Customers keep asking us for a lifting arm for paper and film rolls, and I want one in next year's catalogue. They're small converting and printing shops where two people wrestle rolls on and off pallets. What we need is an air-balanced manipulator arm: the operator takes hold, the roll floats, and they steer it by hand with no more than 100 N up or down. Rolls go up to 300 kg, 850 mm across and 600 mm wide, on 3 inch (76.2 mm) cores, with the weight centred 300 mm in from the end. The outside is finished product, so nothing may squeeze it. The arm has to pick up a roll lying on the floor, offer it to machines with the core as high as 1.9 m, and stand it upright on a pallet. It should work all the way round itself, out to 2.8 m.

The sites are ordinary: a 200 mm concrete floor, dusty air, 4.8 m clear height and a roof we can't hang anything from. We get a patch of floor 900 mm square. Keep the whole thing under 1,200 kg without a roll, because a hired forklift puts it in place. There's shop air at 6 bar, up to 1,500 l/min, but no electricity at the spot because of solvents. Lifting at 0.25 m/s is quick enough. Count on 60 full-weight rolls a day, 250 days a year, for ten years.

Safety sells this. If the air fails or a hose comes off, the roll stays put and stays held. Nobody should be able to let go of a roll in mid-air, and gripping must take both hands to ISO 13851. We'd sell about 100 a year as a mid-priced product, so watch the cost but don't starve it. How it's made and who supplies what is up to you.

---

**What the roll does to the arm**

The roll weighs 2,943 N, and it hangs off to one side. Held by its core, its centre sits 300 mm past the face it is pushed against, and that face is 116 mm from the tool's upright axis. So with the roll level, the tool carries 2,943 × 0.416 = 1.2 kNm of tipping moment. A rope balancer on a jib can't resist that, so the arm must be rigid down to the roll.

I choose a floor column with a parallelogram arm 1,800 long. A head on its end carries an 1,100 swing arm, and a drop tube hangs from that. The parallelogram keeps the head upright; a single arm would tip the roll 30° at each end of the lift. Three free upright pivots, at column, elbow and tool, let the operator steer. The tool's axis reaches 1,800 + 230 + 1,100 = 3,130 mm. With the arm's own weight, my estimates of the moments are 16.7 kNm at the column, 6.0 at the elbow and 1.3 at the tool.

**Floating 300 kg**

Swinging 30° each way gives 2 × 1,800 × sin 30° = 1,800 mm of lift. The level mandrel then travels from 218 to 2,018 mm above the floor. With a drop tube 150 mm shorter it would stop at 368, too high for rolls under about 740 mm on the floor.

The roll needs 2,943 × 1.8 = 5.3 kNm at the lift pivot, and arm and tool, less a 54 kg counterweight, bring that to about 9.8. More dead weight 900 mm behind the pivot would take 9,800 / (9.81 × 0.9) = 1,110 kg, which breaks the mass limit and can't change when the roll is put down. I keep the counterweight small and let air do the rest.

One upright cylinder pulls the arm's tail down at 435 mm, so it needs 9.8 / 0.435 = 22.5 kN. A 200 bore with a 40 rod gives 18.1 kN at 6 bar and fails. A 250 bore with a 50 rod gives 28.3 kN. The loaded balance is then 22.5 kN over 47,100 mm², or 4.8 bar.

The cylinder's foot matters for the feel. Directly under the tail pin, the lever would drift 2 to 4% against the load at the ends of travel, which alone puts 120 to 190 N on the hand. With the foot 50 mm inward, it stays within 1%.

Two locked regulators set the balance, one for the empty tool and one for the batch's roll. A relay fills and vents the cylinder to match. I prefer this to sampling the load and trapping a pressure, because leaks are then made up.

**Column, pivots and arms**

The column stands still while the load slews round it, so it bends both ways. A 203.2 × 9.5 tube has a section modulus of 268,000 mm³, which gives 62 MPa each way. For a ground, fully welded detail of class 80, that is 2,000,000 × (80/125)³ = about 520,000 loaded half-turns; the brief's duty is 150,000. A 6.35 wall would see 89 MPa and last about 180,000, which is too close. The housing above turns with the load and keeps the 6.35 wall.

Each upright pivot is a 42CrMo4 spindle in two taper roller bearings, back to back. Their load lines meet the axis roughly 200, 120 and 100 mm apart, so the bearings carry about 80, 50 and 13 kN. They turn slowly, and 30220/30218, 30214 and 30210 pairs suit those loads: their static ratings, about 240, 150 and 90 kN, are three times as high or more. At the elbow's 69 mm undercut, bending is 6.0 kNm over 32,300 mm³, or 186 MPa.

The roll alone puts 2,943 × 1.75 / 0.22 = 23 kN along each parallelogram arm. With the swing arm out to the side, it also twists them. So both are closed 127 mm square tubes, on 40 mm pins with two sealed bearings each.

**Holding the core and turning it on end**

The mandrel is a 73 mm steel tube with four aluminium bars inside. A rubber bladder pushes their serrated keys out through slots, to about 78 mm, into the 76.2 core. Springs push them back in.

Two 100 bore cylinders tilt the mandrel through 90° on a 157 mm lever. At 6 bar they give 1.48 kNm against the 1.3 needed, which is too thin for friction. A booster at 8 bar gives 1.97.

**When the air goes**

Springs close a rod lock on the lift cylinder, good for 30 kN against 22.5. They also close a disc brake on each upright pivot. A column half a degree out of plumb drives the slew with 16.7 kNm × sin 0.5° = 146 Nm; its brake holds 2 × 0.4 × 5,200 × 0.194 = 800 Nm. Elbow and tool brakes hold 270 Nm each. The elbow's 6.0 kNm reaches that when its axis leans 2.6°; the loaded arm's lean there is still to be calculated. Piloted check valves hold the tilt and the grip. Returning air frees nothing until the operator restarts.

A lost tube must not undo this. The tilt's check valves sit in the cylinders' own ports, where the level roll leaves 1,300,000 / 157 / 15,700 mm² = 0.53 MPa, or 5.3 bar, against the 10 they are made for. On the manifold, they would let the roll swing down when a tube came off. The bladder's air reaches the valve that watches the grip through a steel pipe screwed at both ends, since a push-in tube there could let the grip leak away. The 8 mm tube for slow raising and lowering enters at the lift cylinder through a throttled check valve, which opens only while lowering is pressed. If the tube comes off just then, the roll goes on down slowly until the buttons are let go.

The two grip buttons of each pair sit on opposite sides of the handle, over 260 mm apart. Release works only on the empty balance, which a roll reaches only after something else bears its weight. A small valve in the nose also blocks release while the mandrel stands on its own tip.

**Air and hoses**

The main 16 mm hose enters the column's side, rises to a rotary union, passes through the hollow slew spindle and leaves the housing into the valve cabinet. The slew can therefore turn endlessly. Sleeved bundles follow the upper arm and loop freely at elbow and tool. Every hose and sleeve is antistatic. Most of the logic is bought air valves on one plate. Cylinders, bearings, rails, regulators and the air bottle are catalogue parts too.

**Building a hundred a year**

Castings would need patterns for the housing, fork and head. Cut plate and sawn tube need none, so the structure is S355 weldments. That asks for flat plates, clipped rib corners that clear the welds, and bores finished after welding. Boring both ends of a 1.8 m arm needs a long machine. Instead each bearing boss is welded to a short neck and bored there, and the necks are welded into the tube last, on a jig that sets the 1,800.

Assembly runs upward and outward: floor plate, column, slew stub built on the bench, housing, fork, arms, head, lift cylinder, swing arm, tool, then cabinet and hoses. Each brake goes on with its joint. Upright pivots have grease nipples; arm bearings are sealed. A groove on each brake piston's tail shows when the pads are worn out.

**Against the brief**

- Roll of 300 kg: lift at four fifths and tilt at two thirds of their force. Met by calculation; proof load to come. Upright, the keys press 4 × 19.05 × 471 × 0.45 = 16 kN on the core at 4.5 bar, so the roll needs a friction of 0.18, to be tested on real cores.
- Core heights, floor to 1.9 m: 218 to 2,018 mm, so met for machines and for rolls from 440 to 850 mm on the floor. Missed for rolls under about 440 mm on the floor; they need something under them, because the tilt's crank is then only 40 mm off the floor. The handle slides 650 mm and must be slid up for floor picks and for upright 850 mm rolls.
- Standing a roll upright on a pallet: met at 600 mm wide, but with only 5 mm between the nose valve and the pallet; missed for narrower rolls. They need a shorter exchange mandrel, whose grip has to be worked out.
- Reach of 2.8 m all round: met, 3.15 m with the roll upright on a pallet and 3.3 m with it level at either end of the lift.
- Floor patch: met, 800 mm square. The far row of anchors, bonded 160 mm deep in the slab, pulls about 6 kN each; the anchor maker's value for the site's concrete must confirm that.
- Clear height: met, about 4.25 m at the highest hose.
- Mass: met, estimated at 860 kg. A tally by assembly comes out about a seventh higher, near 990 kg and still inside.
- Speed: 0.31 m/s at 10°/s, to be tested.
- Air: met for lifting, 47,100 mm² × 76 mm/s at 5.8 bar absolute = 1,250 l/min. Missed for lifting and tilting together at full speed: the booster adds 470 and its own drive air, so a 4.5 s tilt overdraws at least 16 litres, and the 7 litre bottle gives only 7 per bar. Slower throttles or a larger bottle are needed.
- Hand force: to be tested. I estimate 65 N before friction. The 35 N left is only 0.03 bar in the cylinder, which seals and relay can easily use up.
- Ten years' duty: the column's welded ends meet it on paper. Its air inlet isn't shown to: that 48 mm hole with a fillet-welded boss sits in the same bending. The whole arm is to be tested, and its welds need inspection.
- Air failure and mid-air release: to be tested under proof load.
- A hose coming off: missed for the 4 mm tube that senses the lift cylinder's pressure. If it comes off during slow raising or lowering, or while a roll lighter than set hangs on the shut-off cylinder, the roll sinks until someone presses stop. The valves that read this pressure must be mounted on the cylinder; their place there and the way of their signals have to be worked out. The tilt, the grip and the 8 mm tube have their check valves or pipe where a lost tube can't empty them, which the proof load has to confirm. The exception is the 8 mm tube while lowering is pressed: without it the roll goes on down slowly until the buttons are let go.
- Two-hand grip to ISO 13851: spacing met; the bought block's timing is to be tested.
- No electricity and no squeezing: met, it runs on air alone and holds the core. Dust, and sparks or static in solvent vapour, are to be tested. Earthing is missed: the mandrel and the sliding handle must be earthed across every joint, by a rubbing contact at the endlessly turning slew, and the way of the straps has to be worked out.
- Price: not costed; parts and welding must be priced before the catalogue.

Some weak spots stay open, and the buyer has yet to say whether small shops can work with them. With this mandrel, rolls narrower than 600 mm can only be set down level, because upright the nose would touch first. The loaded regulator must be set for each batch, and a heavier roll than set won't lift. After a lost grip, a fitter has to reset valves in the cabinet. The slew bearing nut is reached only by lifting the stub off the column.

**What comes next**

None of this is in the model below yet, and 1, 2 and 4 hold up its release.

1. Mount the valves that read the lift cylinder's pressure on it, then pull off each tube in turn under proof load.
2. Earth the arm and assess its ignition risks.
3. Ask the buyer for the smallest and narrowest rolls, then draw the shorter mandrel.
4. Work out the air inlet's fatigue, the elbow's lean under load, and the hand force with the makers' figures for seal friction and relay error.

design.py (build123d, millimetres) builds the pieces and their assembly, and ends with product, the parts list, where each made piece names the folder of its shop programs. Its other words: bodies: what moves as one, the first standing still; joins: how the copies of a body hold; joints: a tree, each at 0 in the pose drawn; stops: copies that meet at the end of a range; loops: pins that close a linkage; springs: their two ends; cables: drawn only; order: each copy with the way it comes from, and how far; show: about six seconds of the product at work; stands: false if it is held, hung or bolted down; mounted: what a wall, door or bench holds; carries: the load of its use; yearly: how many are made in a year; spec: the ratings, loads, sizes and flows of such a product; drives: what moves each axis; tools: tool points with their payload. Part 1 of 6:

FILE: design.py
"""Column-mounted pneumatic balancing manipulator for 300 kg, with a tilting air mandrel for rolls."""

import math

from build123d import *


# Plate gauges
T2, T3, T5, T6, T8, T10, T13, T16, T19, T25 = 1.52, 3.04, 4.76, 6.35, 7.94, 9.53, 12.7, 15.88, 19.05, 25.4

# Metric threads: pitch, socket head, socket, hexagon across flats, hexagon head, nut
METRIC = {4: (0.7, 7, 3, 7, 2.8, 3.2), 5: (0.8, 8.5, 4, 8, 3.5, 4.7), 6: (1, 10, 5, 10, 4, 5.2), 8: (1.25, 13, 6, 13, 5.3, 6.8), 10: (1.5, 16, 8, 16, 6.4, 8.4),
          12: (1.75, 18, 10, 18, 7.5, 10.8), 16: (2, 24, 14, 24, 10, 14.8), 20: (2.5, 30, 17, 30, 12.5, 18)}
CLEAR = {4: 4.5, 5: 5.5, 6: 6.6, 8: 9, 10: 11, 12: 13.5, 16: 17.5, 20: 22}
BLIND = {4: 8, 5: 10, 6: 13, 8: 14, 10: 20, 12: 24, 16: 30}  # depth of a blind thread
BAR_THREAD = 16  # that of the M8 in carrier bars and cross bars
G18, G14, G12, G1 = (9.73, 0.907), (13.16, 1.337), (20.96, 1.814), (33.25, 2.309)  # ISO 228 pipe threads: diameter and pitch
MAIN_HOSE = 16

SLEW_ANGLE, ELBOW_ANGLE, SWIVEL_ANGLE = -87, 122, 176
LIFT_RANGE, TILT_RANGE = 30, 90
PAYLOAD, LOAD_AT, AIR, TILT_AIR = 300, 300, 0.6, 0.8  # kg; mm along the mandrel; MPa from the shop, and from the booster

# Base and column
FLOOR_W, FLOOR_OPENING, ANCHOR_AT = 800, 620, 365
FLOOR_CORNER, FLOOR_TAB = 110, (70, 60)  # the lands that reach into it, for the base's screws and under the gussets' toes
BASE_W, BASE_OPENING, BASE_SCREW_AT, JACK_AT = 660, 175, 280, 235
# The column stands still while 16.7 kNm slews round it, so it bends 62 MPa each way; the housing turns with the load and needs less wall
COLUMN_D, COLUMN_WALL, HOUSING_WALL = 203.2, 9.525, T6
COLUMN_FOOT, COLUMN_TOP = 2 * T19, 1324
COLUMN_L = COLUMN_TOP - T25 - COLUMN_FOOT
INLET_Z, INLET_BOSS_D, INLET_BOSS_L, INLET_FACE = 600, 47.625, 24, COLUMN_D / 2 + 10  # air inlet at the back
GUSSET_H, GUSSET_TIP, GUSSET_TOE, GUSSET_WAIST, GUSSET_NOTCH = 387, 4, 325, (210, 175), 28
COLUMN_FLANGE_D, COLUMN_PCD, COLUMN_FLANGE_BORE = 278, 244, 182.8  # the bore keeps room round the hub after its weld has shrunk
RIB_W, RIB_H = 34, 115

# Taper roller bearings: bore, outside, width, cone width, cup width, roller, rollers, cup angle, roller angle, apex, roller distance
B30220 = (100, 180, 37, 34, 29, 18.8, 20, 16, 14.12, -259.3, 286.95)
B30218 = (90, 160, 32.5, 30, 26, 16.4, 21, 16, 14.16, -231.17, 255.53)
B30214 = (70, 125, 26.25, 24, 21, 12.9, 20, 16, 14.14, -179.92, 199.5)
B30210 = (50, 90, 21.75, 20, 17, 9.4, 20, 16, 14.12, -127.99, 143.47)
ARM_BEARING = (40, 90, 38)  # sealed spherical roller bearing: bore, outside, width
JOURNAL_FIT, SEAT_FIT, WELD_GAP = 0.02, 0.04, 0.15  # k6 under the cones, P7 round the cups; room a side where a plate is welded round a boss
THREAD_SPARE, THREAD_RELIEF = 4, 4  # beyond a lock nut's width
RELIEF_DEPTH, RELIEF_R, SWIVEL_RELIEF_R = 0.5, 2.5, 1.5  # the round undercut at a ground shoulder, where the spindles bend most
PILOT_PLAY = 0.15  # off a spigot that enters a hole drilled after welding
# Lip seals: shaft, bore, width. Lock nuts: thread, pitch, outside, width
SLEW_SEAL, ELBOW_SEAL, SWIVEL_SEAL = (150, 180, 15), (100, 125, 12), (70, 90, 10)
SLEW_NUT, ELBOW_NUT, SWIVEL_NUT = (90, 2, 120, 20), (70, 2, 92, 18), (50, 1.5, 70, 18)

# Disc brakes with floating calipers: z runs from the disc's middle toward the cylinder, x from the pad toward the bridge
DISC_T, PAD_D, PAD_T, PAD_SEAT = T10, 36, 9, 4
PUCK_L, PUCK_RECESS, PUCK_AT = 19, 7, 5.5  # the moving pad's carrier, its recess for the rod, and the pad's face
JAW_BACK, JAW_FIXED, JAW_GUIDE, JAW_MOUNT = -29, -11.5, 20, 34.5  # from bar 76.2 x 63.5
CALIPER_W, CALIPER_NOSE, CALIPER_THROAT, CALIPER_HEEL, THROAT_R, KNOCK_OUT = 76.2, -35, 26, 64, 10, 8
GUIDES, GUIDE_D, GUIDE_PLAY, GUIDE_L, GUIDE_WASHER = [(50, -24), (50, 24)], 17, 0.15, 46, (10.5, 20, 2)
PAD_WEAR = 3  # off each pad, before it is changed
GUIDE_SEAT = JAW_MOUNT + PAD_WEAR + 3  # the caliper's room to float, for the fixed pad's gap and wear and the welds' scatter
GUIDE_END = GUIDE_SEAT - GUIDE_L
# A spring between the guides holds the open caliper on their washers with 87 N, so that neither pad rubs: diameter, wire, fitted and free length
RETURN_D, RETURN_WIRE, RETURN_L, RETURN_FREE = 16, 1.8, 28, 42
RETURN_SEAT = (GUIDES[0][0], 0, GUIDE_SEAT - RETURN_L)
BRAKE_BORE, BRAKE_E, BRAKE_TG, BRAKE_ROD, BRAKE_WH, BRAKE_PORT, BRAKE_TRAVEL = 63, 75.5, 56.5, 16, 8, 8.2, 10  # flange of ISO 21287, size 63
# Springs close the brakes and 5 bar opens them: each cylinder's length, and its springs' force in N with worn pads. At a friction of 0.4 they hold 800 Nm on the slew and 270 Nm on elbow and swivel
BRAKE_L, BRAKE_PUSH, SLEW_BRAKE_L, SLEW_BRAKE_PUSH = 74, 2600, 129, 5200
BRAKE_WINDOW, MOVING_GAP, FIXED_GAP = 79, PUCK_AT - DISC_T / 2, PAD_SEAT - PAD_T - JAW_FIXED - DISC_T / 2
BRAKE_STROKE = MOVING_GAP + FIXED_GAP  # with new pads; worn ones take 8.5 of the cylinder's 10
TELLTALE_D, TELLTALE_L = 8, 20  # the piston's tail stands out of the cylinder; its groove sinks to the face when the pads are worn out

# Slew joint, A1: heights above the floor
HUB_Z, HUB_TOP, HUB_SPIGOT, HUB_BORE = 1284, 1512, 182, 146.05
HUB_ROOM, HUB_ROOM_Z = 165, 1390  # the grease room under the upper bearing
HUB_COLLAR, HUB_COLLAR_Z, HUB_PILOT = 228, 1486, 190
HUB_BEVEL = 8  # on the shoulder; the flange stops on the land that is left, and its weld fills the bevel
SLEW_DISC_D, SLEW_DISC_Z, SLEW_DISC_PCD, SLEW_PEG_R = 425, 1506, 211, 145
SLEW_PAD_R, SLEW_CALIPER_ANGLE = 194, 150
SLEW_UPPER_SEAT, SLEW_LOWER_SEAT, SLEW_SEAL_Z = 1449, 1322.5, 1495
SLEW_PLATE_Z = SLEW_DISC_Z + DISC_T / 2 + GUIDE_SEAT
SPINDLE_Z, SPINDLE_BORE, SPINDLE_PILOT, SPINDLE_PCD, SPINDLE_SCREWS = 1268, 25, 70, 116, 10
COVER_H, COVER_FLOOR, COVER_ROOM, COVER_HOLE, COVER_PCD = 47, 7, 130, 45, 171
UNION_D, UNION_L, UNION_FLANGE, UNION_FLANGE_T, UNION_PCD, UNION_HEX, UNION_THREAD = 43, 66, 78, 8, 62, 32, 26.44  # G3/4
UNION_FLOAT, UNION_SCREW_HOLE = 1, 9.5  # the union hangs on its rotor, clear of the cover; two shoulder screws in wide holes keep its body from turning

# Housing and fork: x runs along the arms, +y is the cabinet's side
FLANGE_D, FLANGE_BORE, FLANGE_PCD = 300, 188, 256
DOWEL_D, DOWEL_L, DOWEL_ANGLES = 8, 40, (15, 195)  # spring pins
HOUSING_Z, HOUSING_TOP = SLEW_PLATE_Z + T25, 2510
HOUSING_L = HOUSING_TOP - HOUSING_Z - 2 * T25
STIFFENER_W, HOSE_HOLE, HOSE_HOLE_Z = 24, 25, 2117
CARRIER, CARRIER_T, CARRIER_L, CARRIER_SCREW_AT, CARRIER_ZS = 31.75, 22.225, 230, 95, (1950, 2200)
CARRIER_FACE = COLUMN_D / 2 + CARRIER
FORK_Z, FORK_TOP, FORK_W, FORK_GAP, FORK_ROUND = HOUSING_TOP + T25, 3235, 200, 178, 80
FORK_TOP_L, FORK_RIB_W, FORK_RIB_H, FORK_RIB_AT = 100, 26, 200, 60

# Parallelogram, A2
UPPER_Z, PIN_SPACING, ARM_L = 2985, 220, 1800
LOWER_Z = UPPER_Z - PIN_SPACING
ARM_W, ARM_WALL, TUBE_R, ARM_START = 127, T6, 9.5, 100
# The tubes don't fit the mill, so each boss is welded to a short coped neck and bored. Each neck is milled all round to suit the gauged mouth of its tube, whose bead is ground off;
# it slides there until both bosses lie on the mandrels of a jig, 1800 apart and parallel, and is welded last, clear of the seats
NECK_W, NECK_WALL, NECK_PLAY, NECK_START, NECK_END = 114.3, T8, 2 * WELD_GAP, 30, 170
BOSS_D, BOSS_BORE, BOSS_L, TAIL_CLEAR = 114.3, 82.55, 170, 2
BOSS_SEAT = BOSS_L / 2 - ARM_BEARING[2]
PIN_D, PIN_PLAY, END_PLAY, CAP_D, CAP_T = 40, 0.03, 0.5, 80, 12
PIVOT_D, SPACER_D, SPACER_COLLAR = 50, 52, 8  # the holes in fork and head, and the sleeve between a pin's two bearings
PIVOT_CAP_AT = FORK_GAP / 2 + T19 + END_PLAY
PIVOT_SPIGOT = PIVOT_CAP_AT - BOSS_L / 2
ARM_PIN_L = FORK_GAP + 2 * (T19 - END_PLAY)
TIE_AT, TIE_W, TIE_PIN_D, TIE_PAD_D, TIE_CAP_D, TIE_CAP_T = 555, 64, 25, 60, 45, 8
BUSH_OD, BUSH_L, BUSH_FLANGE, BUSH_FLANGE_T = 28, 15, 35, 1.5  # ISO 3547
TIE_Y = ARM_W / 2 + T10 + END_PLAY + BUSH_FLANGE_T
TIE_PIN_L = 2 * (TIE_Y + T16 + END_PLAY)
ARM_CLIPS, CLIP_D, CLIP_FOOT, CLIP_EAR = (620, 1100, 1550), 34, 28, 18
TAIL, TAIL_FRONT, TAIL_END, TAIL_TOP, TAIL_BOTTOM, TAIL_BULGE, TAIL_BELLY = 435, 300, -750, 58, -85, 98, -105
HANGER_FRONT, HANGER_SCREWS = -590, [(-625, 35), (-625, -45)]
WEIGHT_AT, WEIGHT_D, WEIGHT_SCREW_AT = (-900, -205), 240, 35
WEIGHT_L = ARM_W + 2 * T13

# ISO 15552 cylinders: bore, stroke, body length, cap width, cap length, screw spacing, screw, port, rod, collar, collar length, shoulder, rod thread, pitch, thread length
LIFT_CYL = (250, 450, 650, 270, 62, 220, 20, G1, 50, 90, 8, 105, 42, 2, 84)  # its rod lock stands in place of the long collar
TILT_CYL = (100, 270, 458, 112, 48, 89, 10, G12, 25, 55, 38, 51, 20, 1.5, 70)  # a 320 barrel with a stop tube, so that its two ends are the tilt's stops
# The lift cylinder's foot stands inward of the tail's pin, which keeps the balance within 65 N over the lift
LIFT_FOOT, LIFT_PIVOT_Z, REAR_EYE_L, REAR_EYE_W, REAR_EYE_T, ROD_EYE_L, ROD_EYE_W = 385, 1768, 70, 110, 25, 142, 49
LIFT_LOW, LIFT_SPAN, LIFT_HIGH = [math.hypot(TAIL * math.cos(a) - LIFT_FOOT, UPPER_Z - LIFT_PIVOT_Z - TAIL * math.sin(a)) for a in (-math.radians(LIFT_RANGE), 0, math.radians(LIFT_RANGE))]
LIFT_LEAN = math.degrees(math.asin((LIFT_FOOT - TAIL) / LIFT_SPAN))
LIFT_FACE = REAR_EYE_L + LIFT_CYL[2]
LIFT_SHOULDER = LIFT_SPAN - ROD_EYE_L - T25
LIFT_OUT = LIFT_SHOULDER - LIFT_FACE - LIFT_CYL[11]
CYLINDER_PIN_L = ARM_W + 2 * (T13 - END_PLAY)
REAR_EYE_PLAY = 1.5  # a side: the rear eye stays free when the pin's caps have drawn the shelf plates in
SHELF_ROOT, SHELF_BOTTOM, SHELF_TOP, SHELF_NOSE = -math.sqrt((COLUMN_D / 2) ** 2 - (ARM_W / 2) ** 2), 1716, 2130, 38
SHELF_ARCH, SHELF_ARCH_R, SHELF_ARCH_Z = (-232, -220, -128, -100), (5, 38, 15, 15), 1740  # in its lower edge, so that the slew brake's cylinder lifts out
SHELF_KNEE, SHELF_KNEE_R = -238, 35  # its upper edge rises close beside the cylinder's foot, so that the neck over the arch is deep
RELAY_W, RELAY_NIPPLE = 62, 14
BOOSTER_AT, BOOSTER_L, BOOSTER_W, BOOSTER_SCREW_AT, BOOSTER_PORT_AT = (-245, 1748), 186, 76, 22, 25  # on the near shelf plate
# Rod lock, limit valve and travel stops, in the cylinder's frame
LOCK_D, LOCK_L, LOCK_FOOT_W, LOCK_FOOT_T, LOCK_PORT_Z, LOCK_PORT_ANGLE, LIMIT_Z = 160, 100, 260, 10, 60, 50, 610
CAP_PLATE_AT = LIFT_FACE + LOCK_FOOT_T
TRAVEL_ROD_AT, TRAVEL_ROD_L, CROSSHEAD_W, CAP_WINDOW = 160, 670, 150, 170
TRAVEL_BUFFER, TRAVEL_WASHER, TRAVEL_BUSH = (15.5, 40, 32), (17, 40, 6), (17, 21, 12)  # bore, outside, length
# The stop nuts stay at the full range, so the level mandrel comes down to 218, to the core of a 440 roll on the floor. A handle that meets the floor rides up its rails;
# the tilted mandrel lands on its roll or its nose, which ends the lowering
HIGH_STOP, LOW_STOP = CAP_PLATE_AT + T13 + LIFT_SPAN - LIFT_HIGH, CAP_PLATE_AT + LIFT_SPAN - LIFT_LOW

# Head and elbow joint, A3
HEAD_REACH, HEAD_FRONT, HEAD_TOP, HEAD_BOTTOM, HEAD_LOBE, HEAD_THROAT = 230, 330, 3028, 2852, 43, 85
DECK_BACK, DECK_FRONT, LOWER_DECK_Z = -115, 90, 2885
ELBOW_HUB_D, ELBOW_HUB_BORE, ELBOW_HUB_Z, ELBOW_CAP_PCD, ELBOW_CAP_H = 146.05, 107.95, 2872, 135.5, 12
ELBOW_UPPER_SEAT, ELBOW_LOWER_SEAT, ELBOW_SPINDLE_Z = 2984, 2917, 2872
FLANGE_FILLET = 10  # between the elbow spindle's stem and flange, which bend with 6 kNm; the disc's bore sits round its rim
DISC_D, DISC_BORE, DISC_PCD, DISC_WINDOW, DISC_WINDOW_R, PAD_R = 305, ELBOW_SEAL[0] + 2 * FLANGE_FILLET, 148, 22.5, 101, 134
ELBOW_DISC_Z = 3043
SLEW_NIPPLE, ELBOW_NIPPLE, SWIVEL_NIPPLE, NIPPLE_THREAD = (1415, 105), (2930, 180), (3168, 25), 9  # each grease nipple's height and angle
# The elbow's stop: a post on the head's back wall, whose buffer meets the swing tube 7 degrees before that could touch the lowered arm
STOP_R, POST_D, POST_Z, POST_L, STOP_BUFFER_BORE, STOP_BUFFER_D, STOP_BUFFER_L, STOP_BUFFER_Z = 171, 31.75, 3058, 84, 31, 70, 50, 3090
WALL_FACE, WALL_Z, WALL_TOP, WALL_HORN = 156.5, 2965, 3082, 30
SHELF_W, SHELF_END, SHELF_SCREWS, LEDGE_END = 124, PAD_R + CALIPER_HEEL + 4, [(105, 51), (105, -51)], 119

# Swing arm and swivel joint, A4
SWING_L, SWING_W, SWING_H, SWING_Z, SWING_HEEL, SWING_MITRE = 1100, 88.9, 127, 3086, -70, 20
SWING_END, SWING_NECK_W, SWING_NECK_START, SWING_NECK_END = SWING_L - 76, 76.2, 45, 130  # a coped neck, milled all round, takes the boss
FOOT_D, FOOT_SCREW_AT, FOOT_PILOT, FOOT_RIB_W, FOOT_RIB_H = 190, (42, 63.5), 50, 46, 105
SWING_CLIPS, SWING_GUSSET_L, SWING_GUSSET_Z = (103, 500, 900), 135, 3152
SWIVEL_BOSS_D, SWIVEL_BOSS_BORE, SWIVEL_BOSS_TOP, SWIVEL_CAP_PCD = 107.95, 76.2, 3228, 99
SWIVEL_LOWER_SEAT, SWIVEL_UPPER_SEAT, SWIVEL_SPINDLE_TOP = 3123, 3185, 3226
SWIVEL_DISC_Z, SWIVEL_FLANGE_Z, SWIVEL_PEG_ANGLE, SWIVEL_CALIPER_ANGLE = 3063, 3047, 180, -50
# The swivel's stop: a peg welded in a window of the disc, that passes 4.7 under the caliper's jaw however the pads wear; the long drop tube twists and takes the blow
STOP_BLOCK, PEG_D, PEG_L = (36, 20), 22.225, 20
BLOCK_ANGLE = math.degrees(math.asin((STOP_BLOCK[1] + PEG_D) / 2 / DISC_WINDOW_R))

# Drop tube: x runs along the mandrel. The tool's heights, from the tube's clips down, count from TOOL_LOW under the floor, so that the mandrel comes down to small rolls
TOOL_LOW = 150
DROP_D, DROP_FLANGE_D, DROP_PCD, DROP_PILOT, DROP_RIB_H = 88.9, 175, 140, 50, 145
JOINT_Z, JOINT_D, JOINT_PCD, JOINT_BORE, JOINT_RIB_H = 2038, 155, 126, 40, 90
DROP_L = SWIVEL_FLANGE_Z + TOOL_LOW - JOINT_Z - 2 * T16
DROP_CLIP_ZS, DROP_CLIP_ANGLE = (2960, 2450), -25
LEG_W, LEG_BELOW, TILT_Z = 69.85, 40, 1230
LEG_L = JOINT_Z - T16 - TILT_Z
TILT_BOSS_D, TILT_BOSS_L, TILT_PIN_D, TILT_FLAT = 50.8, 101, 25, (12.7, 1.5)

# Tilt, A5: from the pivot
CRANK_Y, CRANK_PIN, CRANK_EYE, EYE_BUSH = 62, (-157, -114), 24, (20, 23, 15)
TILT_HANG, LUG_FRONT, LUG_ZS = (-166, 2095), -30, (2075, 2126)
MANIFOLD, MANIFOLD_AT, MANIFOLD_SCREWS = (44, 84, 36), -76, [(8, 13), (8, -13)]  # the tilt valve and hose junction on the upper saddle
REDUCER_AT, REDUCER_THREAD, REDUCER_DEPTH = (-10, 0), (14, 1.5), 12  # the cartridge in it that lowers the pressure for tilting down
REAR_CLEVIS_L, REAR_CLEVIS_W, REAR_CLEVIS_T, REAR_CLEVIS_GAP = 41, 75, 14, 25  # ISO 15552 AB6
ROD_CLEVIS_L, ROD_CLEVIS_W, ROD_CLEVIS_THROAT, ROD_CLEVIS_GAP, ROD_NUT_L = 120, 40, 80, 20, 36  # DIN 71752 G20 x 80
HANGING_PIN_L = 2 * (CRANK_Y + END_PLAY) + REAR_CLEVIS_W
TILT_SPAN = math.dist((CRANK_PIN[0], TILT_Z + CRANK_PIN[1]), TILT_HANG)
TILT_SHOULDER = REAR_CLEVIS_L + TILT_CYL[2] + TILT_CYL[11] + TILT_CYL[1]  # fully out; the clevis is screwed along the rod until the mandrel is level
BEARING_D, BEARING_T, BEARING_SPIGOT, BEARING_PCD = 86, 9, 45, 66
TILT_PIN_L = 2 * (CRANK_Y + T19 / 2 + BEARING_T)
FRONT_AT, FRONT_W, FRONT_H, MANDREL_RISE = 72, 156, 152, 38
SENSOR_AT, SENSOR_HEX, SENSOR_L, ROLL_VALVE_L = (36, 62), 22, 28, 34  # the grip watch valve and the roll valve, behind the front plate
# The roll valve opens in its plunger's first 3, so it feels a roll up to 21 from the flange: a core may stand proud, and a hanging roll may settle
PLUNGER_D, PLUNGER_PROUD, PLUNGER_STROKE = 7, 24, 26

# Mandrel: z runs from the front plate to the tip
MANDREL_D, MANDREL_WALL, MANDREL_START, MANDREL_END = 73.025, 7.938, 10, 600
MANDREL_BORE = MANDREL_D - 2 * MANDREL_WALL
MANDREL_FLANGE_D, MANDREL_FLANGE_T, MANDREL_PILOT, MANDREL_SCREW_AT = 118, 25, 50, 34
MANDREL_BEVEL = 4  # the tube's weld fills this bevel and is dressed flush, so that a core reaches the flange
KEY_ZS, KEY_L, KEY_W, KEY_TOP, KEY_PLAY, KEY_SCREW = (154, 330, 506), 96, 14, 35.8, 0.3, 5
SERRATIONS, SERRATION_PITCH, SERRATION_DEPTH = 22, 4, 1.2  # across each key, to bite into the core
BAR_W, BAR_IN, BAR_OUT, BAR_START, BAR_END = 19.05, 17, 23.5, 95, 566
KEY_STROKE = math.sqrt((MANDREL_BORE / 2) ** 2 - (BAR_W / 2) ** 2) - BAR_OUT
SPRING_ZS, SPRING_D, SPRING_WIRE, SPRING_SEAT, SPRING_FREE = (242, 418), 8, 0.7, 19.5, 13
SPRING_L = math.sqrt((MANDREL_BORE / 2) ** 2 - (SPRING_D / 2) ** 2) - SPRING_SEAT
BLADDER_START, BLADDER_END, BLADDER_NECK, BLADDER_WALL, FERRULE_BORE = 40, 581, 28, 3, 27.4
BARB_D, BARB_L, BARB_GROOVES, BARB_GROOVE = 22.6, 22, (5, 12), (21.6, 3)
NIPPLE_D, NIPPLE_STEM, NIPPLE_BACK, MANDREL_SPIGOT = 32, 20, -19, 6
NOSE_H, NOSE_SPIGOT, NOSE_SCREW_Z, NOSE_GROOVE = 16, 26, 585, 52
NOSE_PROUD, NOSE_RAMP, NOSE_LAND = 0.3, 2, 3.5  # the nose stands just proud of the tube, so that a core meets no edge either way
LINER_D, LINER_BORE, LINER_L = MANDREL_BORE - 0.35, 2 * BAR_IN + 1, BAR_START - MANDREL_START - 1
# The nose valve feels whether the mandrel stands on its nose. Its plunger ends 595 from the flange, inside an upright roll of 600; its nylon tube lies between two key bars
FEELER_R, FEELER_ANGLE, FEELER_THREAD, FEELER_SUNK, FEELER_L, FEELER_PROUD, FEELER_STROKE = 21, -45, (10, 1), 2, 16, 4, 5
FEELER_SEAT, FEELER_WAY, LINER_GROOVE = FEELER_SUNK + FEELER_L + 1.5, 4.5, (6.35, 18.8)  # the thread's depth, the tube's holes, and its groove's width and floor
NOSE_TIP = MANDREL_END + NOSE_H

# Handle slide: profile rail size 20 (ISO 12090-1). The uprights are screwed on and set parallel by the carriages; the near pair floats
CROSS_BAR, CROSS_BAR_ZS = (15.875, 19.05), (1480, 1660, 1905)
UPRIGHT_W, UPRIGHT_T = 31.75, 22.225
RAIL_Y, UPRIGHT_X, UPRIGHT_Z, UPRIGHT_L = 190, -(LEG_W + UPRIGHT_W) / 2, 1303, 1170
RAIL_W, RAIL_H, RAIL_L, RAIL_PITCH, RAIL_START, STOP_L = 20, 17.5, 1120, 60, 25, 20
BLOCK_W, BLOCK_L, BLOCK_H, BLOCK_HOLES, BLOCK_PLAY, BLOCK_FLOAT = 44, 77.5, 30, (32, 36), 0.04, 1
REEL_D, REEL_W, REEL_AT, REEL_SCREWS, REEL_FOOT, CORD_EYE_T = 76, 54, (-24, 42), (30, 75), 4, 3  # the handle's balancer, from the top of the far upright
RAIL_HOLES = [20 + RAIL_PITCH * k for k in range(19)]
RAIL_X = UPRIGHT_X - UPRIGHT_W / 2
CARRIAGE_X, CARRIAGE_W = RAIL_X - BLOCK_H - T10, 50
RAIL_CLAMP_W, RAIL_CLAMP_L, RAIL_CLAMP_HOLES, RAIL_CLAMP_AXIS = 60, 24, 15, 15.6  # on the far rail
# Handle: the loop's plane leans away from the tool; stations are placed by their distance down the loop
HANDLE_Y, HANDLE_D, HANDLE_WALL, HANDLE_R, HANDLE_LEAN, HANDLE_L = 145, 28.575, 2.4, 70, 6.4, 1285
HANDLE_CORNER, STAY_Z, STAY_COPE = (-306, 2022), 1630, 9
STAY_REACH = CARRIAGE_X - HANDLE_CORNER[0] + (HANDLE_CORNER[1] - STAY_Z) * math.tan(math.radians(HANDLE_LEAN))
STATION_Y, STATION_W, STATION_DEPTH, SHORT_STATION, LONG_STATION = 88, 64, 50, 168, 228
# The green buttons of a pair lie at opposite ends of their stations, the far one in the outer wall, over 260 apart as ISO 13851 asks
SHORT_PITCH, LONG_PITCH, SIDE_BUTTON_AT = 56, 43, 31.5
STATION_HOSE_AT, STATION_HOSE_HOLE, STATION_HOSE_X = 32, 28, {SHORT_STATION: 0, LONG_STATION: -14}  # in a long station the tubes pass beside the side buttons
NEAR_STATIONS, FAR_STATIONS, REGULATOR_AT = (182, 1104), (205, 1060), 600
CLAMP_SCREW_AT, CLAMP_H, CLAMP_GAP = 21, 20, 0.5
FAR_SLEEVE, SLEEVE_TIE_AT = 16, 900  # the cable tie that closes the far sleeve

# Air bottle and cabinet
BOTTLE_D, BOTTLE_Y, BOTTLE_Z, BOTTLE_L = 162, -219, 1885, 382
DIAL_D, DIAL_Z, DIAL_ANGLE, DIAL_BOSS = 80, 155, -125, 8  # the bottle's gauge
CABINET_W, CABINET_H, CABINET_DEPTH, CABINET_Z, CABINET_R, LID_LIP = 360, 490, 180, 2117, 1.6, 18
LID_AT, LID_SCREW_AT, LID_SCREW_DEPTH, VALVE_PLATE_AT = CABINET_DEPTH + T2 + 1, 110, 172, T2 + 6
VALVE_PLATE, VALVE_PLATE_T, LID_PILOT, LID_HOLE, GAUGE_HOLE = (320, 400), T5, 3.3, 4.5, 10.5
# On the valve plate, as seen from the cover: across and up from the cabinet's middle
FILTER_AT, DISTRIBUTOR_AT, VALVE_PLATE_Y = (80, 0), (30, -150), 13
VALVES_AT = {"Selector valve": (-125, -15), "Brake valve": (-58, -115), "Watch valve": (-125, -115), "Interlock valve": (-58, 35), "Two-hand valve": (-58, 185), "Grip valve": (-125, 185),
             "Pilot watch valve": (-125, -65), "Guard valve": (-58, -65), "Raise valve": (-58, 135), "Creep valve": (-125, 135), "Memory valve": (-125, 35), "Dump valve": (85, 125),
             "Match valve": (-58, 85), "Timer": (-58, -15), "Proof valve": (9, -50), "Start valve": (9, -100), "Lower valve": (9, 135), "Cylinder watch valve": (9, 85), "Release valve": (9, 185)}
VALVE_SCREW_AT, REGULATORS_AT, GAUGES_AT = 22, [(-125, 80), (-55, 80)], [(-170, 135), (-100, 135)]
CONNECTOR_AT, CONNECTOR_THREAD, CONNECTOR_IN, CONNECTOR_OUT, FLOOR_HOLES_AT, GROMMET_D = (100, 120), (50, 1.5), 25, 36, [(10, 105), (75, 135)], 40

BASED = (Align.CENTER, Align.CENTER, Align.MIN)
HUNG = (Align.CENTER, Align.CENTER, Align.MAX)
X, Y, Z, NX, NY, NZ = (1, 0, 0), (0, 1, 0), (0, 0, 1), (-1, 0, 0), (0, -1, 0), (0, 0, -1)
SIDES, ARC = (1, -1), "arc"


def polar(r, angle):
    return r * math.cos(math.radians(angle)), r * math.sin(math.radians(angle))


def circle_of(pcd, count, start=0):
    return [polar(pcd / 2, start + 360 * k / count) for k in range(count)]


def corners(x, y=None):
    y = x if y is None else y
    return [(x, y), (-x, y), (-x, -y), (x, -y)]


def square_of(at):
    return corners(at) + circle_of(2 * at, 4)


def facing(point, way, across=None):
    """A place whose z points along way."""
    return Plane(point, x_dir=across or (Y if abs(way[0]) > 0.9 else X), z_dir=way).location


def outline(*points):
    """A flat outline; a third number rounds that corner."""
    with BuildSketch() as sketch:
        Polygon(*[p[:2] for p in points], align=None)
        for p in points:
            if len(p) == 3:
                fillet(sketch.vertices().sort_by_distance((p[0], p[1], 0))[0], p[2])
    return sketch.sketch


def section(*points):
    """The half section of a round piece from (diameter, z); a third number chamfers that corner, and ARC in its place makes the point the middle of an arc."""
    spots, edges, ends = [Vector(p[0] / 2, 0, p[1]) for p in points], [], []
    for k, (p, spot) in enumerate(zip(points, spots)):
        if len(p) == 2:
            ends.append([spot])
        elif p[2] == ARC:
            ends[-1].append(spot)
        else:
            ends += [[spot + (other - spot).normalized() * p[2]] for other in (spots[k - 1], spots[(k + 1) % len(spots)])]
    for start, (end, *_) in zip(ends, ends[1:] + ends[:1]):
        if (end - start[0]).length > 1e-6:
            edges.append(Edge.make_three_point_arc(*start, end) if len(start) == 2 else Edge.make_line(start[0], end))
    return Face(Wire(edges))


def box_section(w, h, wall, r=TUBE_R):
    with BuildSketch() as sketch:
        RectangleRounded(w, h, r)
        RectangleRounded(w - 2 * wall, h - 2 * wall, r - wall, mode=Mode.SUBTRACT)
    return sketch.sketch


def seat_of(bearing):
    return bearing[1] - SEAT_FIT


def tap(size, depth=None):
    """A blind tapped hole along -z at each current location, with the drill's run-out and point."""
    depth, pitch = depth or BLIND[size], METRIC[size][0]
    core, floor = round(size - pitch + 1e-6, 1), -depth - 2 * pitch
    add(Solid.revolve(section((0, 0), (size, 0), (size, -depth), (core, -depth), (core, floor), (0, floor - 0.3 * core)), 360, Axis.Z), mode=Mode.SUBTRACT)


def bore(d, depth):
    """A plain hole along -z at each current location."""
    Cylinder(d / 2, depth, align=HUNG, mode=Mode.SUBTRACT)


def countersink(size):
    """A through hole for an ISO 10642 screw at each current location."""
    CounterSinkHole(CLEAR[size] / 2, 1.12 * size, counter_sink_angle=90)


def nipple_seat(d, nipple, base=0):
    """The place of a grease nipple on a hub of diameter d that stands at the height base."""
    z, angle = nipple
    return Rot(0, 0, angle) * facing((d / 2, 0, z - base), X)


def grease_way(wall):
    """A nipple's thread, and its way through the wall, along -z at each current location."""
    bore(6, NIPPLE_THREAD)
    bore(5, wall + 1)


# Hole patterns
COLUMN_BOLTS, FLANGE_BOLTS = circle_of(COLUMN_PCD, 6, 30), circle_of(FLANGE_PCD, 6, 30)
SLEW_DISC_SCREWS, COVER_SCREWS = circle_of(SLEW_DISC_PCD, 6, 30), circle_of(COVER_PCD, 4, 45)
UNION_SCREWS, SPINDLE_BOLTS = circle_of(UNION_PCD, 2, 90), circle_of(SPINDLE_PCD, SPINDLE_SCREWS, 18)
ELBOW_CAP_SCREWS, SWIVEL_CAP_SCREWS = circle_of(ELBOW_CAP_PCD, 4, 45), circle_of(SWIVEL_CAP_PCD, 4, 45)
DISC_SCREWS, ELBOW_DISC_SCREWS = circle_of(DISC_PCD, 6), circle_of(DISC_PCD, 6, 30)
DROP_SCREWS, JOINT_SCREWS = circle_of(DROP_PCD, 6, 30), circle_of(JOINT_PCD, 6, 30)
BEARING_SCREWS, WEIGHT_HOLES = circle_of(BEARING_PCD, 4, 45), circle_of(2 * WEIGHT_SCREW_AT, 2, 90)
FOOT_SCREWS, MANDREL_SCREWS = corners(*FOOT_SCREW_AT), corners(MANDREL_SCREW_AT)
SENSORS, FEELER_AT = [(s * SENSOR_AT[0], SENSOR_AT[1]) for s in SIDES], polar(FEELER_R, FEELER_ANGLE)
BRAKE_SCREWS, BLOCK_SCREWS = corners(BRAKE_TG / 2), corners(BLOCK_HOLES[0] / 2, BLOCK_HOLES[1] / 2)


# Base and column

def make_floor_plate():
    with BuildPart() as plate:
        extrude(outline(*[(*p, 5) for p in corners(FLOOR_W / 2)]), T19)
        with BuildSketch() as opening:
            Rectangle(FLOOR_OPENING, FLOOR_OPENING)
            with Locations(*corners(FLOOR_OPENING / 2)):
                Rectangle(2 * FLOOR_CORNER, 2 * FLOOR_CORNER, mode=Mode.SUBTRACT)
            with PolarLocations(FLOOR_OPENING / 2, 4):
                Rectangle(2 * FLOOR_TAB[1], FLOOR_TAB[0], mode=Mode.SUBTRACT)
            fillet(opening.vertices(), 20)
        extrude(amount=T19, mode=Mode.SUBTRACT)
        with Locations(*square_of(ANCHOR_AT)):
            Hole(10)
        with Locations(*square_of(BASE_SCREW_AT)):
            Hole(8)
    return plate.part


JACKS = [(JACK_AT, BASE_SCREW_AT), (-BASE_SCREW_AT, JACK_AT), (-JACK_AT, -BASE_SCREW_AT), (BASE_SCREW_AT, -JACK_AT)]


def make_base_plate():
    with BuildPart() as plate:
        extrude(outline(*[(*p, 5) for p in corners(BASE_W / 2)]), T19)
        Hole(BASE_OPENING / 2)
        with Locations(*square_of(BASE_SCREW_AT)):
            Hole(CLEAR[16] / 2)
        with Locations(*JACKS):
            Hole(8)
    return plate.part


def make_column():
    with BuildPart() as tube:
        Cylinder(COLUMN_D / 2, COLUMN_L, align=BASED)
        Hole(COLUMN_D / 2 - COLUMN_WALL)
        with Locations(facing((0, COLUMN_D / 2, INLET_Z - COLUMN_FOOT), Y)):
            bore(round(INLET_BOSS_D), 2 * COLUMN_WALL)
    return tube.part


def make_inlet_boss():
    with BuildPart() as boss:
        Cylinder(INLET_BOSS_D / 2, INLET_BOSS_L, align=HUNG)
        Hole(G1[0] / 2)
    return boss.part


def make_base_gusset():
    root = COLUMN_D / 2
    with BuildPart() as gusset:
        with BuildSketch():
            with BuildLine():
                Polyline((root + GUSSET_TIP, GUSSET_H), (root, GUSSET_H), (root, GUSSET_NOTCH), (root + GUSSET_NOTCH, 0), (GUSSET_TOE, 0), (GUSSET_TOE, 18))
                ThreePointArc((GUSSET_TOE, 18), GUSSET_WAIST, (root + GUSSET_TIP, GUSSET_H))
            make_face()
        extrude(amount=T13)
    return gusset.part


def make_column_flange():
    with BuildPart() as flange:
        Cylinder(COLUMN_FLANGE_D / 2, T25, align=BASED)
        Hole(COLUMN_FLANGE_BORE / 2)
        with Locations(*COLUMN_BOLTS):
            Hole(CLEAR[16] / 2)
    return flange.part


def make_rib(width, height, thickness, land=8, shoulder=10):
    """A rib between a tube (along y) and a flange (along x); its corner is clipped to clear the weld."""
    with BuildPart() as rib:
        extrude(outline((7, 0), (width, 0), (width, shoulder), (land, height), (0, height), (0, 7)), thickness)
    return rib.part


def make_flange_rib():
    return make_rib(RIB_W, RIB_H, T10, shoulder=25)


# Slew joint

def make_slew_hub():
    top, disc, shoulder = HUB_TOP - HUB_Z, SLEW_DISC_Z - HUB_Z, COLUMN_TOP + T25 - HUB_Z
    upper, room, lower, collar = SLEW_UPPER_SEAT - HUB_Z, HUB_ROOM_Z - HUB_Z, SLEW_LOWER_SEAT - HUB_Z, HUB_COLLAR_Z - HUB_Z
    with BuildPart() as hub:
        revolve(section((seat_of(B30218), 0, 1), (HUB_SPIGOT, 0, 1), (HUB_SPIGOT, shoulder), (COLUMN_D, shoulder, HUB_BEVEL), (COLUMN_D, collar), (HUB_COLLAR, collar), (HUB_COLLAR, disc),
                        (HUB_PILOT, disc), (HUB_PILOT, top, 1), (seat_of(B30220), top, 1), (seat_of(B30220), upper), (HUB_ROOM, upper), (HUB_ROOM, room), (HUB_BORE, room),
                        (HUB_BORE, lower), (seat_of(B30218), lower)), Axis.Z)
        with Locations((0, 0, disc)), Locations(*SLEW_DISC_SCREWS):
            tap(8)
        with Locations(Rot(180, 0, 0)), Locations(*COVER_SCREWS):
            tap(5)
        with Locations(nipple_seat(COLUMN_D, SLEW_NIPPLE, HUB_Z)):
            grease_way((COLUMN_D - HUB_ROOM) / 2)
    return hub.part


def make_stub_rib():
    return make_rib(RIB_W - 2, HUB_COLLAR_Z - COLUMN_TOP - T25, T10, land=11)


def make_slew_disc():
    with BuildPart() as disc:
        Cylinder(SLEW_DISC_D / 2, DISC_T, align=BASED)
        Hole(HUB_PILOT / 2 + 0.2)
        with Locations(*SLEW_DISC_SCREWS):
            Hole(CLEAR[8] / 2)
        with Locations(*circle_of(2 * SLEW_PEG_R, 12, 15)):  # for stop pegs, where the site needs them
            Hole(5)
    return disc.part


def threaded_end(nut, end, way):
    """Section points of a spindle's end for its lock nut, from the end face to the journal: chamfer, thread and relief."""
    d, pitch, _, width = nut
    run, journal = end + way * (width + THREAD_SPARE), end + way * (width + THREAD_SPARE + THREAD_RELIEF)
    return [(d, end, pitch), (d, run), (d - 2 * pitch, run), (d - 2 * pitch, journal), (d + JOURNAL_FIT, journal)]


def ground_to(d, shoulder, way, r=RELIEF_R):
    """Section points of a journal's end: a round undercut, tangent to the shoulder, lets the wheel run out."""
    root, middle = d - 2 * RELIEF_DEPTH, shoulder - way * r
    run = math.sqrt(r ** 2 - (r - RELIEF_DEPTH - JOURNAL_FIT / 2) ** 2)
    return [(d + JOURNAL_FIT, middle - way * run), (root, middle, ARC), (root + 2 * r, shoulder)]


def make_slew_spindle():
    cone, head = SLEW_UPPER_SEAT + B30220[2] - SPINDLE_Z, SLEW_PLATE_Z - SPINDLE_Z
    lower, upper = SLEW_LOWER_SEAT - SPINDLE_Z, SLEW_UPPER_SEAT - SPINDLE_Z
    with BuildPart() as spindle:
        revolve(section((SPINDLE_BORE, 0), *threaded_end(SLEW_NUT, 0, 1), *ground_to(B30218[0], lower + 4, 1), (B30220[0] - 4, lower + 4), (B30220[0] - 4, upper - 2),
                        (B30220[0] + JOURNAL_FIT, upper - 2, 1), *ground_to(B30220[0], cone, 1), (B30220[0] + 18, cone), (B30220[0] + 18, cone + 4), (SLEW_SEAL[0], cone + 4, 2), (SLEW_SEAL[0], head),
                        (SPINDLE_PILOT, head), (SPINDLE_PILOT, head + 10, 1), (SPINDLE_BORE, head + 10)), Axis.Z)
        with Locations((0, 0, head)), Locations(*SPINDLE_BOLTS):
            tap(16)
        with Locations(Rot(180, 0, 0)):
            bore(UNION_THREAD, 20)
    return spindle.part


def make_slew_cover():
    with BuildPart() as cover:
        revolve(section((COVER_HOLE, 0), (HUB_SPIGOT - 1, 0, 0.5), (HUB_SPIGOT - 1, COVER_H, 0.5), (COVER_ROOM, COVER_H, 0.5), (COVER_ROOM, COVER_FLOOR), (COVER_HOLE, COVER_FLOOR)), Axis.Z)
        with Locations(*COVER_SCREWS):
            Hole(CLEAR[5] / 2)
        with Locations(*UNION_SCREWS):
            Hole(UNION_SCREW_HOLE / 2)
    return cover.part


def caliper_seat(place):
    """The window for a brake cylinder and the two tapped holes for its caliper's guides."""
    with Locations(place):
        Box(BRAKE_WINDOW, BRAKE_WINDOW, 100, mode=Mode.SUBTRACT)
        with Locations(*GUIDES):
            Hole(5)


SLEW_PAD = Rot(0, 0, SLEW_CALIPER_ANGLE) * Pos(SLEW_PAD_R, 0)
DOWELS = [polar(FLANGE_PCD / 2, a) for a in DOWEL_ANGLES]


def make_slew_plate():
    with BuildPart() as plate:
        Cylinder(FLANGE_D / 2, T25, align=BASED)
        extrude(SLEW_PAD * outline((-70, -58), (CALIPER_HEEL + 4, -58, 15), (CALIPER_HEEL + 4, 58, 15), (-70, 58)), T25)
        caliper_seat(SLEW_PAD)
        Hole(SPINDLE_PILOT / 2 + 0.05)
        with Locations(*SPINDLE_BOLTS):
            Hole(CLEAR[16] / 2)
        with Locations(*FLANGE_BOLTS):
            Hole(8)
        with Locations(*DOWELS):
            Hole(DOWEL_D / 2)
    return plate.part


# Housing and fork

def make_fork_base():
    with BuildPart() as base:
        Cylinder(FLANGE_D / 2, T25, align=BASED)
        with Locations(*FLANGE_BOLTS):
            Hole(CLEAR[16] / 2)
        with Locations(*DOWELS):
            Hole(DOWEL_D / 2)
    return base.part


def make_housing_flange():
    with BuildPart() as flange:
        add(make_fork_base())
        Hole(FLANGE_BORE / 2)
    return flange.part


def make_housing_tube():
    with BuildPart() as tube:
        Cylinder(COLUMN_D / 2, HOUSING_L, align=BASED)
        Hole(COLUMN_D / 2 - HOUSING_WALL)
        with Locations(facing((0, COLUMN_D / 2, HOSE_HOLE_Z - HOUSING_Z - T25), Y)):
            bore(HOSE_HOLE, 12)
    return tube.part


def make_housing_stiffener():
    with BuildPart() as strip:
        extrude(outline((7, 0), (STIFFENER_W, 0), (STIFFENER_W, HOUSING_L), (7, HOUSING_L), (0, HOUSING_L - 7), (0, 7)), T10)
    return strip.part


def make_cylinder_shelf():
    # One of two plates that carry the lift cylinder's lower pin
    bottom, crown, top = SHELF_BOTTOM - LIFT_PIVOT_Z, SHELF_ARCH_Z - LIFT_PIVOT_Z, SHELF_TOP - LIFT_PIVOT_Z
    with BuildPart() as plate:
        extrude(outline((SHELF_ROOT, bottom), (SHELF_ROOT, top), (SHELF_ROOT - 40, top), (SHELF_KNEE, SHELF_NOSE, SHELF_KNEE_R), (-LIFT_FOOT - 48, SHELF_NOSE, 38), (-LIFT_FOOT - 48, bottom, 48),
                        *zip(SHELF_ARCH, (bottom, crown, crown, bottom), SHELF_ARCH_R)), T13)
        with Locations((-LIFT_FOOT, 0)):
            Hole(PIN_D / 2)
        with Locations(*[(BOOSTER_AT[0], BOOSTER_AT[1] - LIFT_PIVOT_Z + s * BOOSTER_SCREW_AT) for s in SIDES]):
            Hole(3)
    return plate.part


def make_carrier_bar():
    with BuildPart() as bar:
        Box(CARRIER_L, CARRIER, CARRIER_T)
        with Locations(*[facing((s * CARRIER_SCREW_AT, CARRIER / 2, 0), Y) for s in SIDES]):
            tap(8, BAR_THREAD)
    return bar.part


def make_fork_plate():
    with BuildPart() as plate:
        extrude(outline((-FORK_W / 2, 0), (FORK_W / 2, 0), (FORK_W / 2, FORK_TOP - FORK_Z), (-FORK_W / 2, FORK_TOP - FORK_Z, FORK_ROUND)), T19)
        with Locations((0, LOWER_Z - FORK_Z), (0, UPPER_Z - FORK_Z)):
            Hole(PIVOT_D / 2)
    return plate.part


def make_fork_top():
    with BuildPart() as plate:
        Box(FORK_TOP_L, FORK_GAP, T19, align=BASED)
    return plate.part


def make_fork_rib():
    return make_rib(FORK_RIB_W, FORK_RIB_H, T10, land=6)


# Parallelogram

def make_arm_tube(clips=()):
    with BuildPart() as tube:
        extrude(Plane.YZ.offset(ARM_START) * box_section(ARM_W, ARM_W, ARM_WALL), ARM_L - 2 * ARM_START)
        with Locations(facing((TIE_AT, 0, 0), Y)):
            Hole(TIE_PIN_D / 2)
        for x in clips:
            with Locations((x, -CLIP_FOOT, ARM_W / 2)):
                bore(6, 8)
    return tube.part


def make_upper_arm_tube():
    return make_arm_tube(ARM_CLIPS)


def make_lower_arm_tube():
    return make_arm_tube()


def make_neck(width, start, end, boss):
    """A short box along x, coped to a boss that lies along y at the origin."""
    with BuildPart() as neck:
        extrude(Plane.YZ.offset(start) * box_section(NECK_W, width, NECK_WALL), end - start)
        Box(2 * end, NECK_W - NECK_PLAY, width - NECK_PLAY, mode=Mode.INTERSECT)
        Cylinder(boss / 2 + 0.1, 2 * NECK_W, rotation=(90, 0, 0), mode=Mode.SUBTRACT)
    return neck.part


def make_arm_neck():
    return make_neck(NECK_W, NECK_START, NECK_END, BOSS_D)


def make_arm_boss():
    end = BOSS_L / 2
    with BuildPart() as boss:
        revolve(section((seat_of(ARM_BEARING), -end, 1), (BOSS_D, -end), (BOSS_D, end), (seat_of(ARM_BEARING), end, 1), (seat_of(ARM_BEARING), BOSS_SEAT), (BOSS_BORE, BOSS_SEAT),
                        (BOSS_BORE, -BOSS_SEAT), (seat_of(ARM_BEARING), -BOSS_SEAT)), Axis.Z)
    return boss.part

def make_bearing_spacer():
    # Takes the cap screws' pull between the two inner rings, past the rollers; its collar keeps it in line for the pin
    bore_d, collar, half = PIN_D + 0.4, BOSS_BORE - 0.8, SPACER_COLLAR / 2
    with BuildPart() as sleeve:
        revolve(section((bore_d, -BOSS_SEAT, 1), (SPACER_D, -BOSS_SEAT), (SPACER_D, -half), (collar, -half, 1), (collar, half, 1), (SPACER_D, half), (SPACER_D, BOSS_SEAT), (bore_d, BOSS_SEAT, 1)), Axis.Z)
    return sleeve.part


def make_pin(d, length, screw=None):
    with BuildPart() as pin:
        Cylinder((d - PIN_PLAY) / 2, length)
        chamfer(pin.edges().filter_by(GeomType.CIRCLE), 1)
        if screw:
            with Locations(Pos(0, 0, length / 2), facing((0, 0, -length / 2), NZ)):
                tap(screw)
    return pin.part


def make_arm_pin():
    return make_pin(PIN_D, ARM_PIN_L, 12)


def make_cylinder_pin():
    return make_pin(PIN_D, CYLINDER_PIN_L, 12)


def make_tie_pin():
    return make_pin(TIE_PIN_D, TIE_PIN_L, 8)


def make_hanging_pin():
    return make_pin(EYE_BUSH[0], HANGING_PIN_L, 8)


def make_cap(d, thickness, screw):
    with BuildPart() as cap:
        Cylinder(d / 2, thickness, align=BASED)
        chamfer(cap.edges().sort_by(Axis.Z)[-1], 2)
        with Locations((0, 0, thickness)):
            countersink(screw)
    return cap.part


def make_pin_cap():
    return make_cap(CAP_D, CAP_T, 12)


def make_pivot_cap():
    # Its spigot carries the pin in the plate and bears on the bearing's inner ring, so the welded gap needs no shims
    spigot = PIVOT_D - PILOT_PLAY
    with BuildPart() as cap:
        revolve(section((0, 0), (PIN_D, 0), (PIN_D, -PIVOT_SPIGOT, 0.5), (spigot, -PIVOT_SPIGOT, 1), (spigot, 0), (CAP_D, 0), (CAP_D, CAP_T, 2), (0, CAP_T)), Axis.Z)
        with Locations((0, 0, CAP_T)):
            countersink(12)
    return cap.part


def make_tie_cap():
    return make_cap(TIE_CAP_D, TIE_CAP_T, 8)


def make_tie_pad():
    with BuildPart() as pad:
        Cylinder(TIE_PAD_D / 2, T10, align=BASED)
        Hole(TIE_PIN_D / 2)
    return pad.part


def make_tie_link():
    with BuildPart() as link:
        with BuildSketch():
            SlotCenterToCenter(PIN_SPACING, TIE_W, rotation=90)
            with GridLocations(0, PIN_SPACING, 1, 2):
                Circle(BUSH_OD / 2, mode=Mode.SUBTRACT)
        extrude(amount=T16)
    return link.part


def make_tail_plate():
    with BuildPart() as plate:
        extrude(outline((TAIL_FRONT, -35, 15), (TAIL_FRONT, 35, 15), (0, TAIL_BULGE, 250), (-260, TAIL_TOP, 200), (TAIL_END, TAIL_TOP, 20), (TAIL_END, TAIL_BOTTOM, 20),
                        (-300, TAIL_BOTTOM, 200), (0, TAIL_BELLY, 250)), T13)
        Hole(BOSS_D / 2 + TAIL_CLEAR)  # welded to the tube only, so no heat reaches the bored boss
        with Locations((-TAIL, 0)):
            Hole(PIN_D / 2)
        with Locations(*HANGER_SCREWS):
            Hole(6)
    return plate.part


WEIGHT_SCREWS = [(WEIGHT_AT[0], WEIGHT_AT[1] + s * WEIGHT_SCREW_AT) for s in SIDES]


def make_weight_hanger():
    x, z = WEIGHT_AT
    with BuildPart() as plate:
        extrude(outline((HANGER_FRONT, TAIL_TOP, 15), (x - 60, TAIL_TOP, 230), (x - 60, z - 70, 50), (x + 60, z - 70, 50), (x + 60, TAIL_BOTTOM, 80), (HANGER_FRONT, TAIL_BOTTOM, 15)), T13)
        with Locations(*HANGER_SCREWS, *WEIGHT_SCREWS):
            Hole(CLEAR[12] / 2)
    return plate.part


def make_counterweight():
    with BuildPart() as weight:
        Cylinder(WEIGHT_D / 2, WEIGHT_L)
        chamfer(weight.edges().filter_by(GeomType.CIRCLE), 3)
        with Locations(Pos(0, 0, WEIGHT_L / 2), facing((0, 0, -WEIGHT_L / 2), NZ)), Locations(*WEIGHT_HOLES):
            tap(12)
    return weight.part


def make_spacer(eye, play):
    # Centres a cylinder's eye between its plates
    length = (ARM_W - eye) / 2 - play
    with BuildPart() as ring:
        revolve(section((PIN_D + 0.2, 0), (56, 0), (56, length, 0.5), (PIN_D + 0.2, length, 0.5)), Axis.Z)
    return ring.part


def make_rod_eye_spacer():
    return make_spacer(ROD_EYE_W, END_PLAY)


def make_rear_eye_spacer():
    return make_spacer(REAR_EYE_W, REAR_EYE_PLAY)


# Travel stops

TRAVEL_RODS = circle_of(2 * TRAVEL_ROD_AT, 2, 90)


def make_cap_plate():
    half, ear = LIFT_CYL[3] / 2, TRAVEL_ROD_AT + 32
    edge = [(-half, -half, 20), (-30, -ear, 30), (30, -ear, 30), (half, -half, 20)]
    with BuildPart() as plate:
        extrude(outline(*edge, *[(-x, -y, r) for x, y, r in edge]), T13)
        Hole(CAP_WINDOW / 2)
        with Locations(*corners(LIFT_CYL[5] / 2)):
            Hole(CLEAR[20] / 2)
        with Locations(*TRAVEL_RODS):
            Hole(TRAVEL_BUSH[1] / 2)
    return plate.part


def make_crosshead():
    """Clamped between the piston rod's shoulder and the rod eye; its waists pass under the tail plates."""
    end, waist = TRAVEL_ROD_AT + 26, 44
    edge = [(CROSSHEAD_W / 2, 0, 40), (waist, ARM_W / 2, 60), (26, end, 20), (-26, end, 20), (-waist, ARM_W / 2, 60)]
    with BuildPart() as head:
        extrude(outline(*edge, *[(-x, -y, r) for x, y, r in edge]), T25)
        Hole(LIFT_CYL[12] / 2 + 0.5)
        with Locations(*TRAVEL_RODS):
            Hole(CLEAR[16] / 2)
    return head.part


# Head and elbow joint

def make_head_cheek():
    """About the upper pin."""
    top, bottom, foot = HEAD_TOP - UPPER_Z, HEAD_BOTTOM - UPPER_Z, -PIN_SPACING - HEAD_LOBE
    with BuildPart() as cheek:
        extrude(outline((-HEAD_LOBE, top, HEAD_LOBE), (-HEAD_LOBE, foot, HEAD_LOBE), (HEAD_LOBE + 3, foot, HEAD_LOBE), (HEAD_LOBE + 16, bottom, HEAD_THROAT), (HEAD_FRONT, bottom, 4), (HEAD_FRONT, top, 4)), T19)
        with Locations((0, 0), (0, -PIN_SPACING)):
            Hole(PIVOT_D / 2)
    return cheek.part


def make_deck(back):
    with BuildPart() as deck:
        extrude(outline((back, -FORK_GAP / 2), (DECK_FRONT, -FORK_GAP / 2), (DECK_FRONT, FORK_GAP / 2), (back, FORK_GAP / 2)), T13)
        Hole(ELBOW_HUB_D / 2 + WELD_GAP)
    return deck.part


def make_upper_deck():
    return make_deck(-WALL_FACE)


def make_lower_deck():
    return make_deck(DECK_BACK)
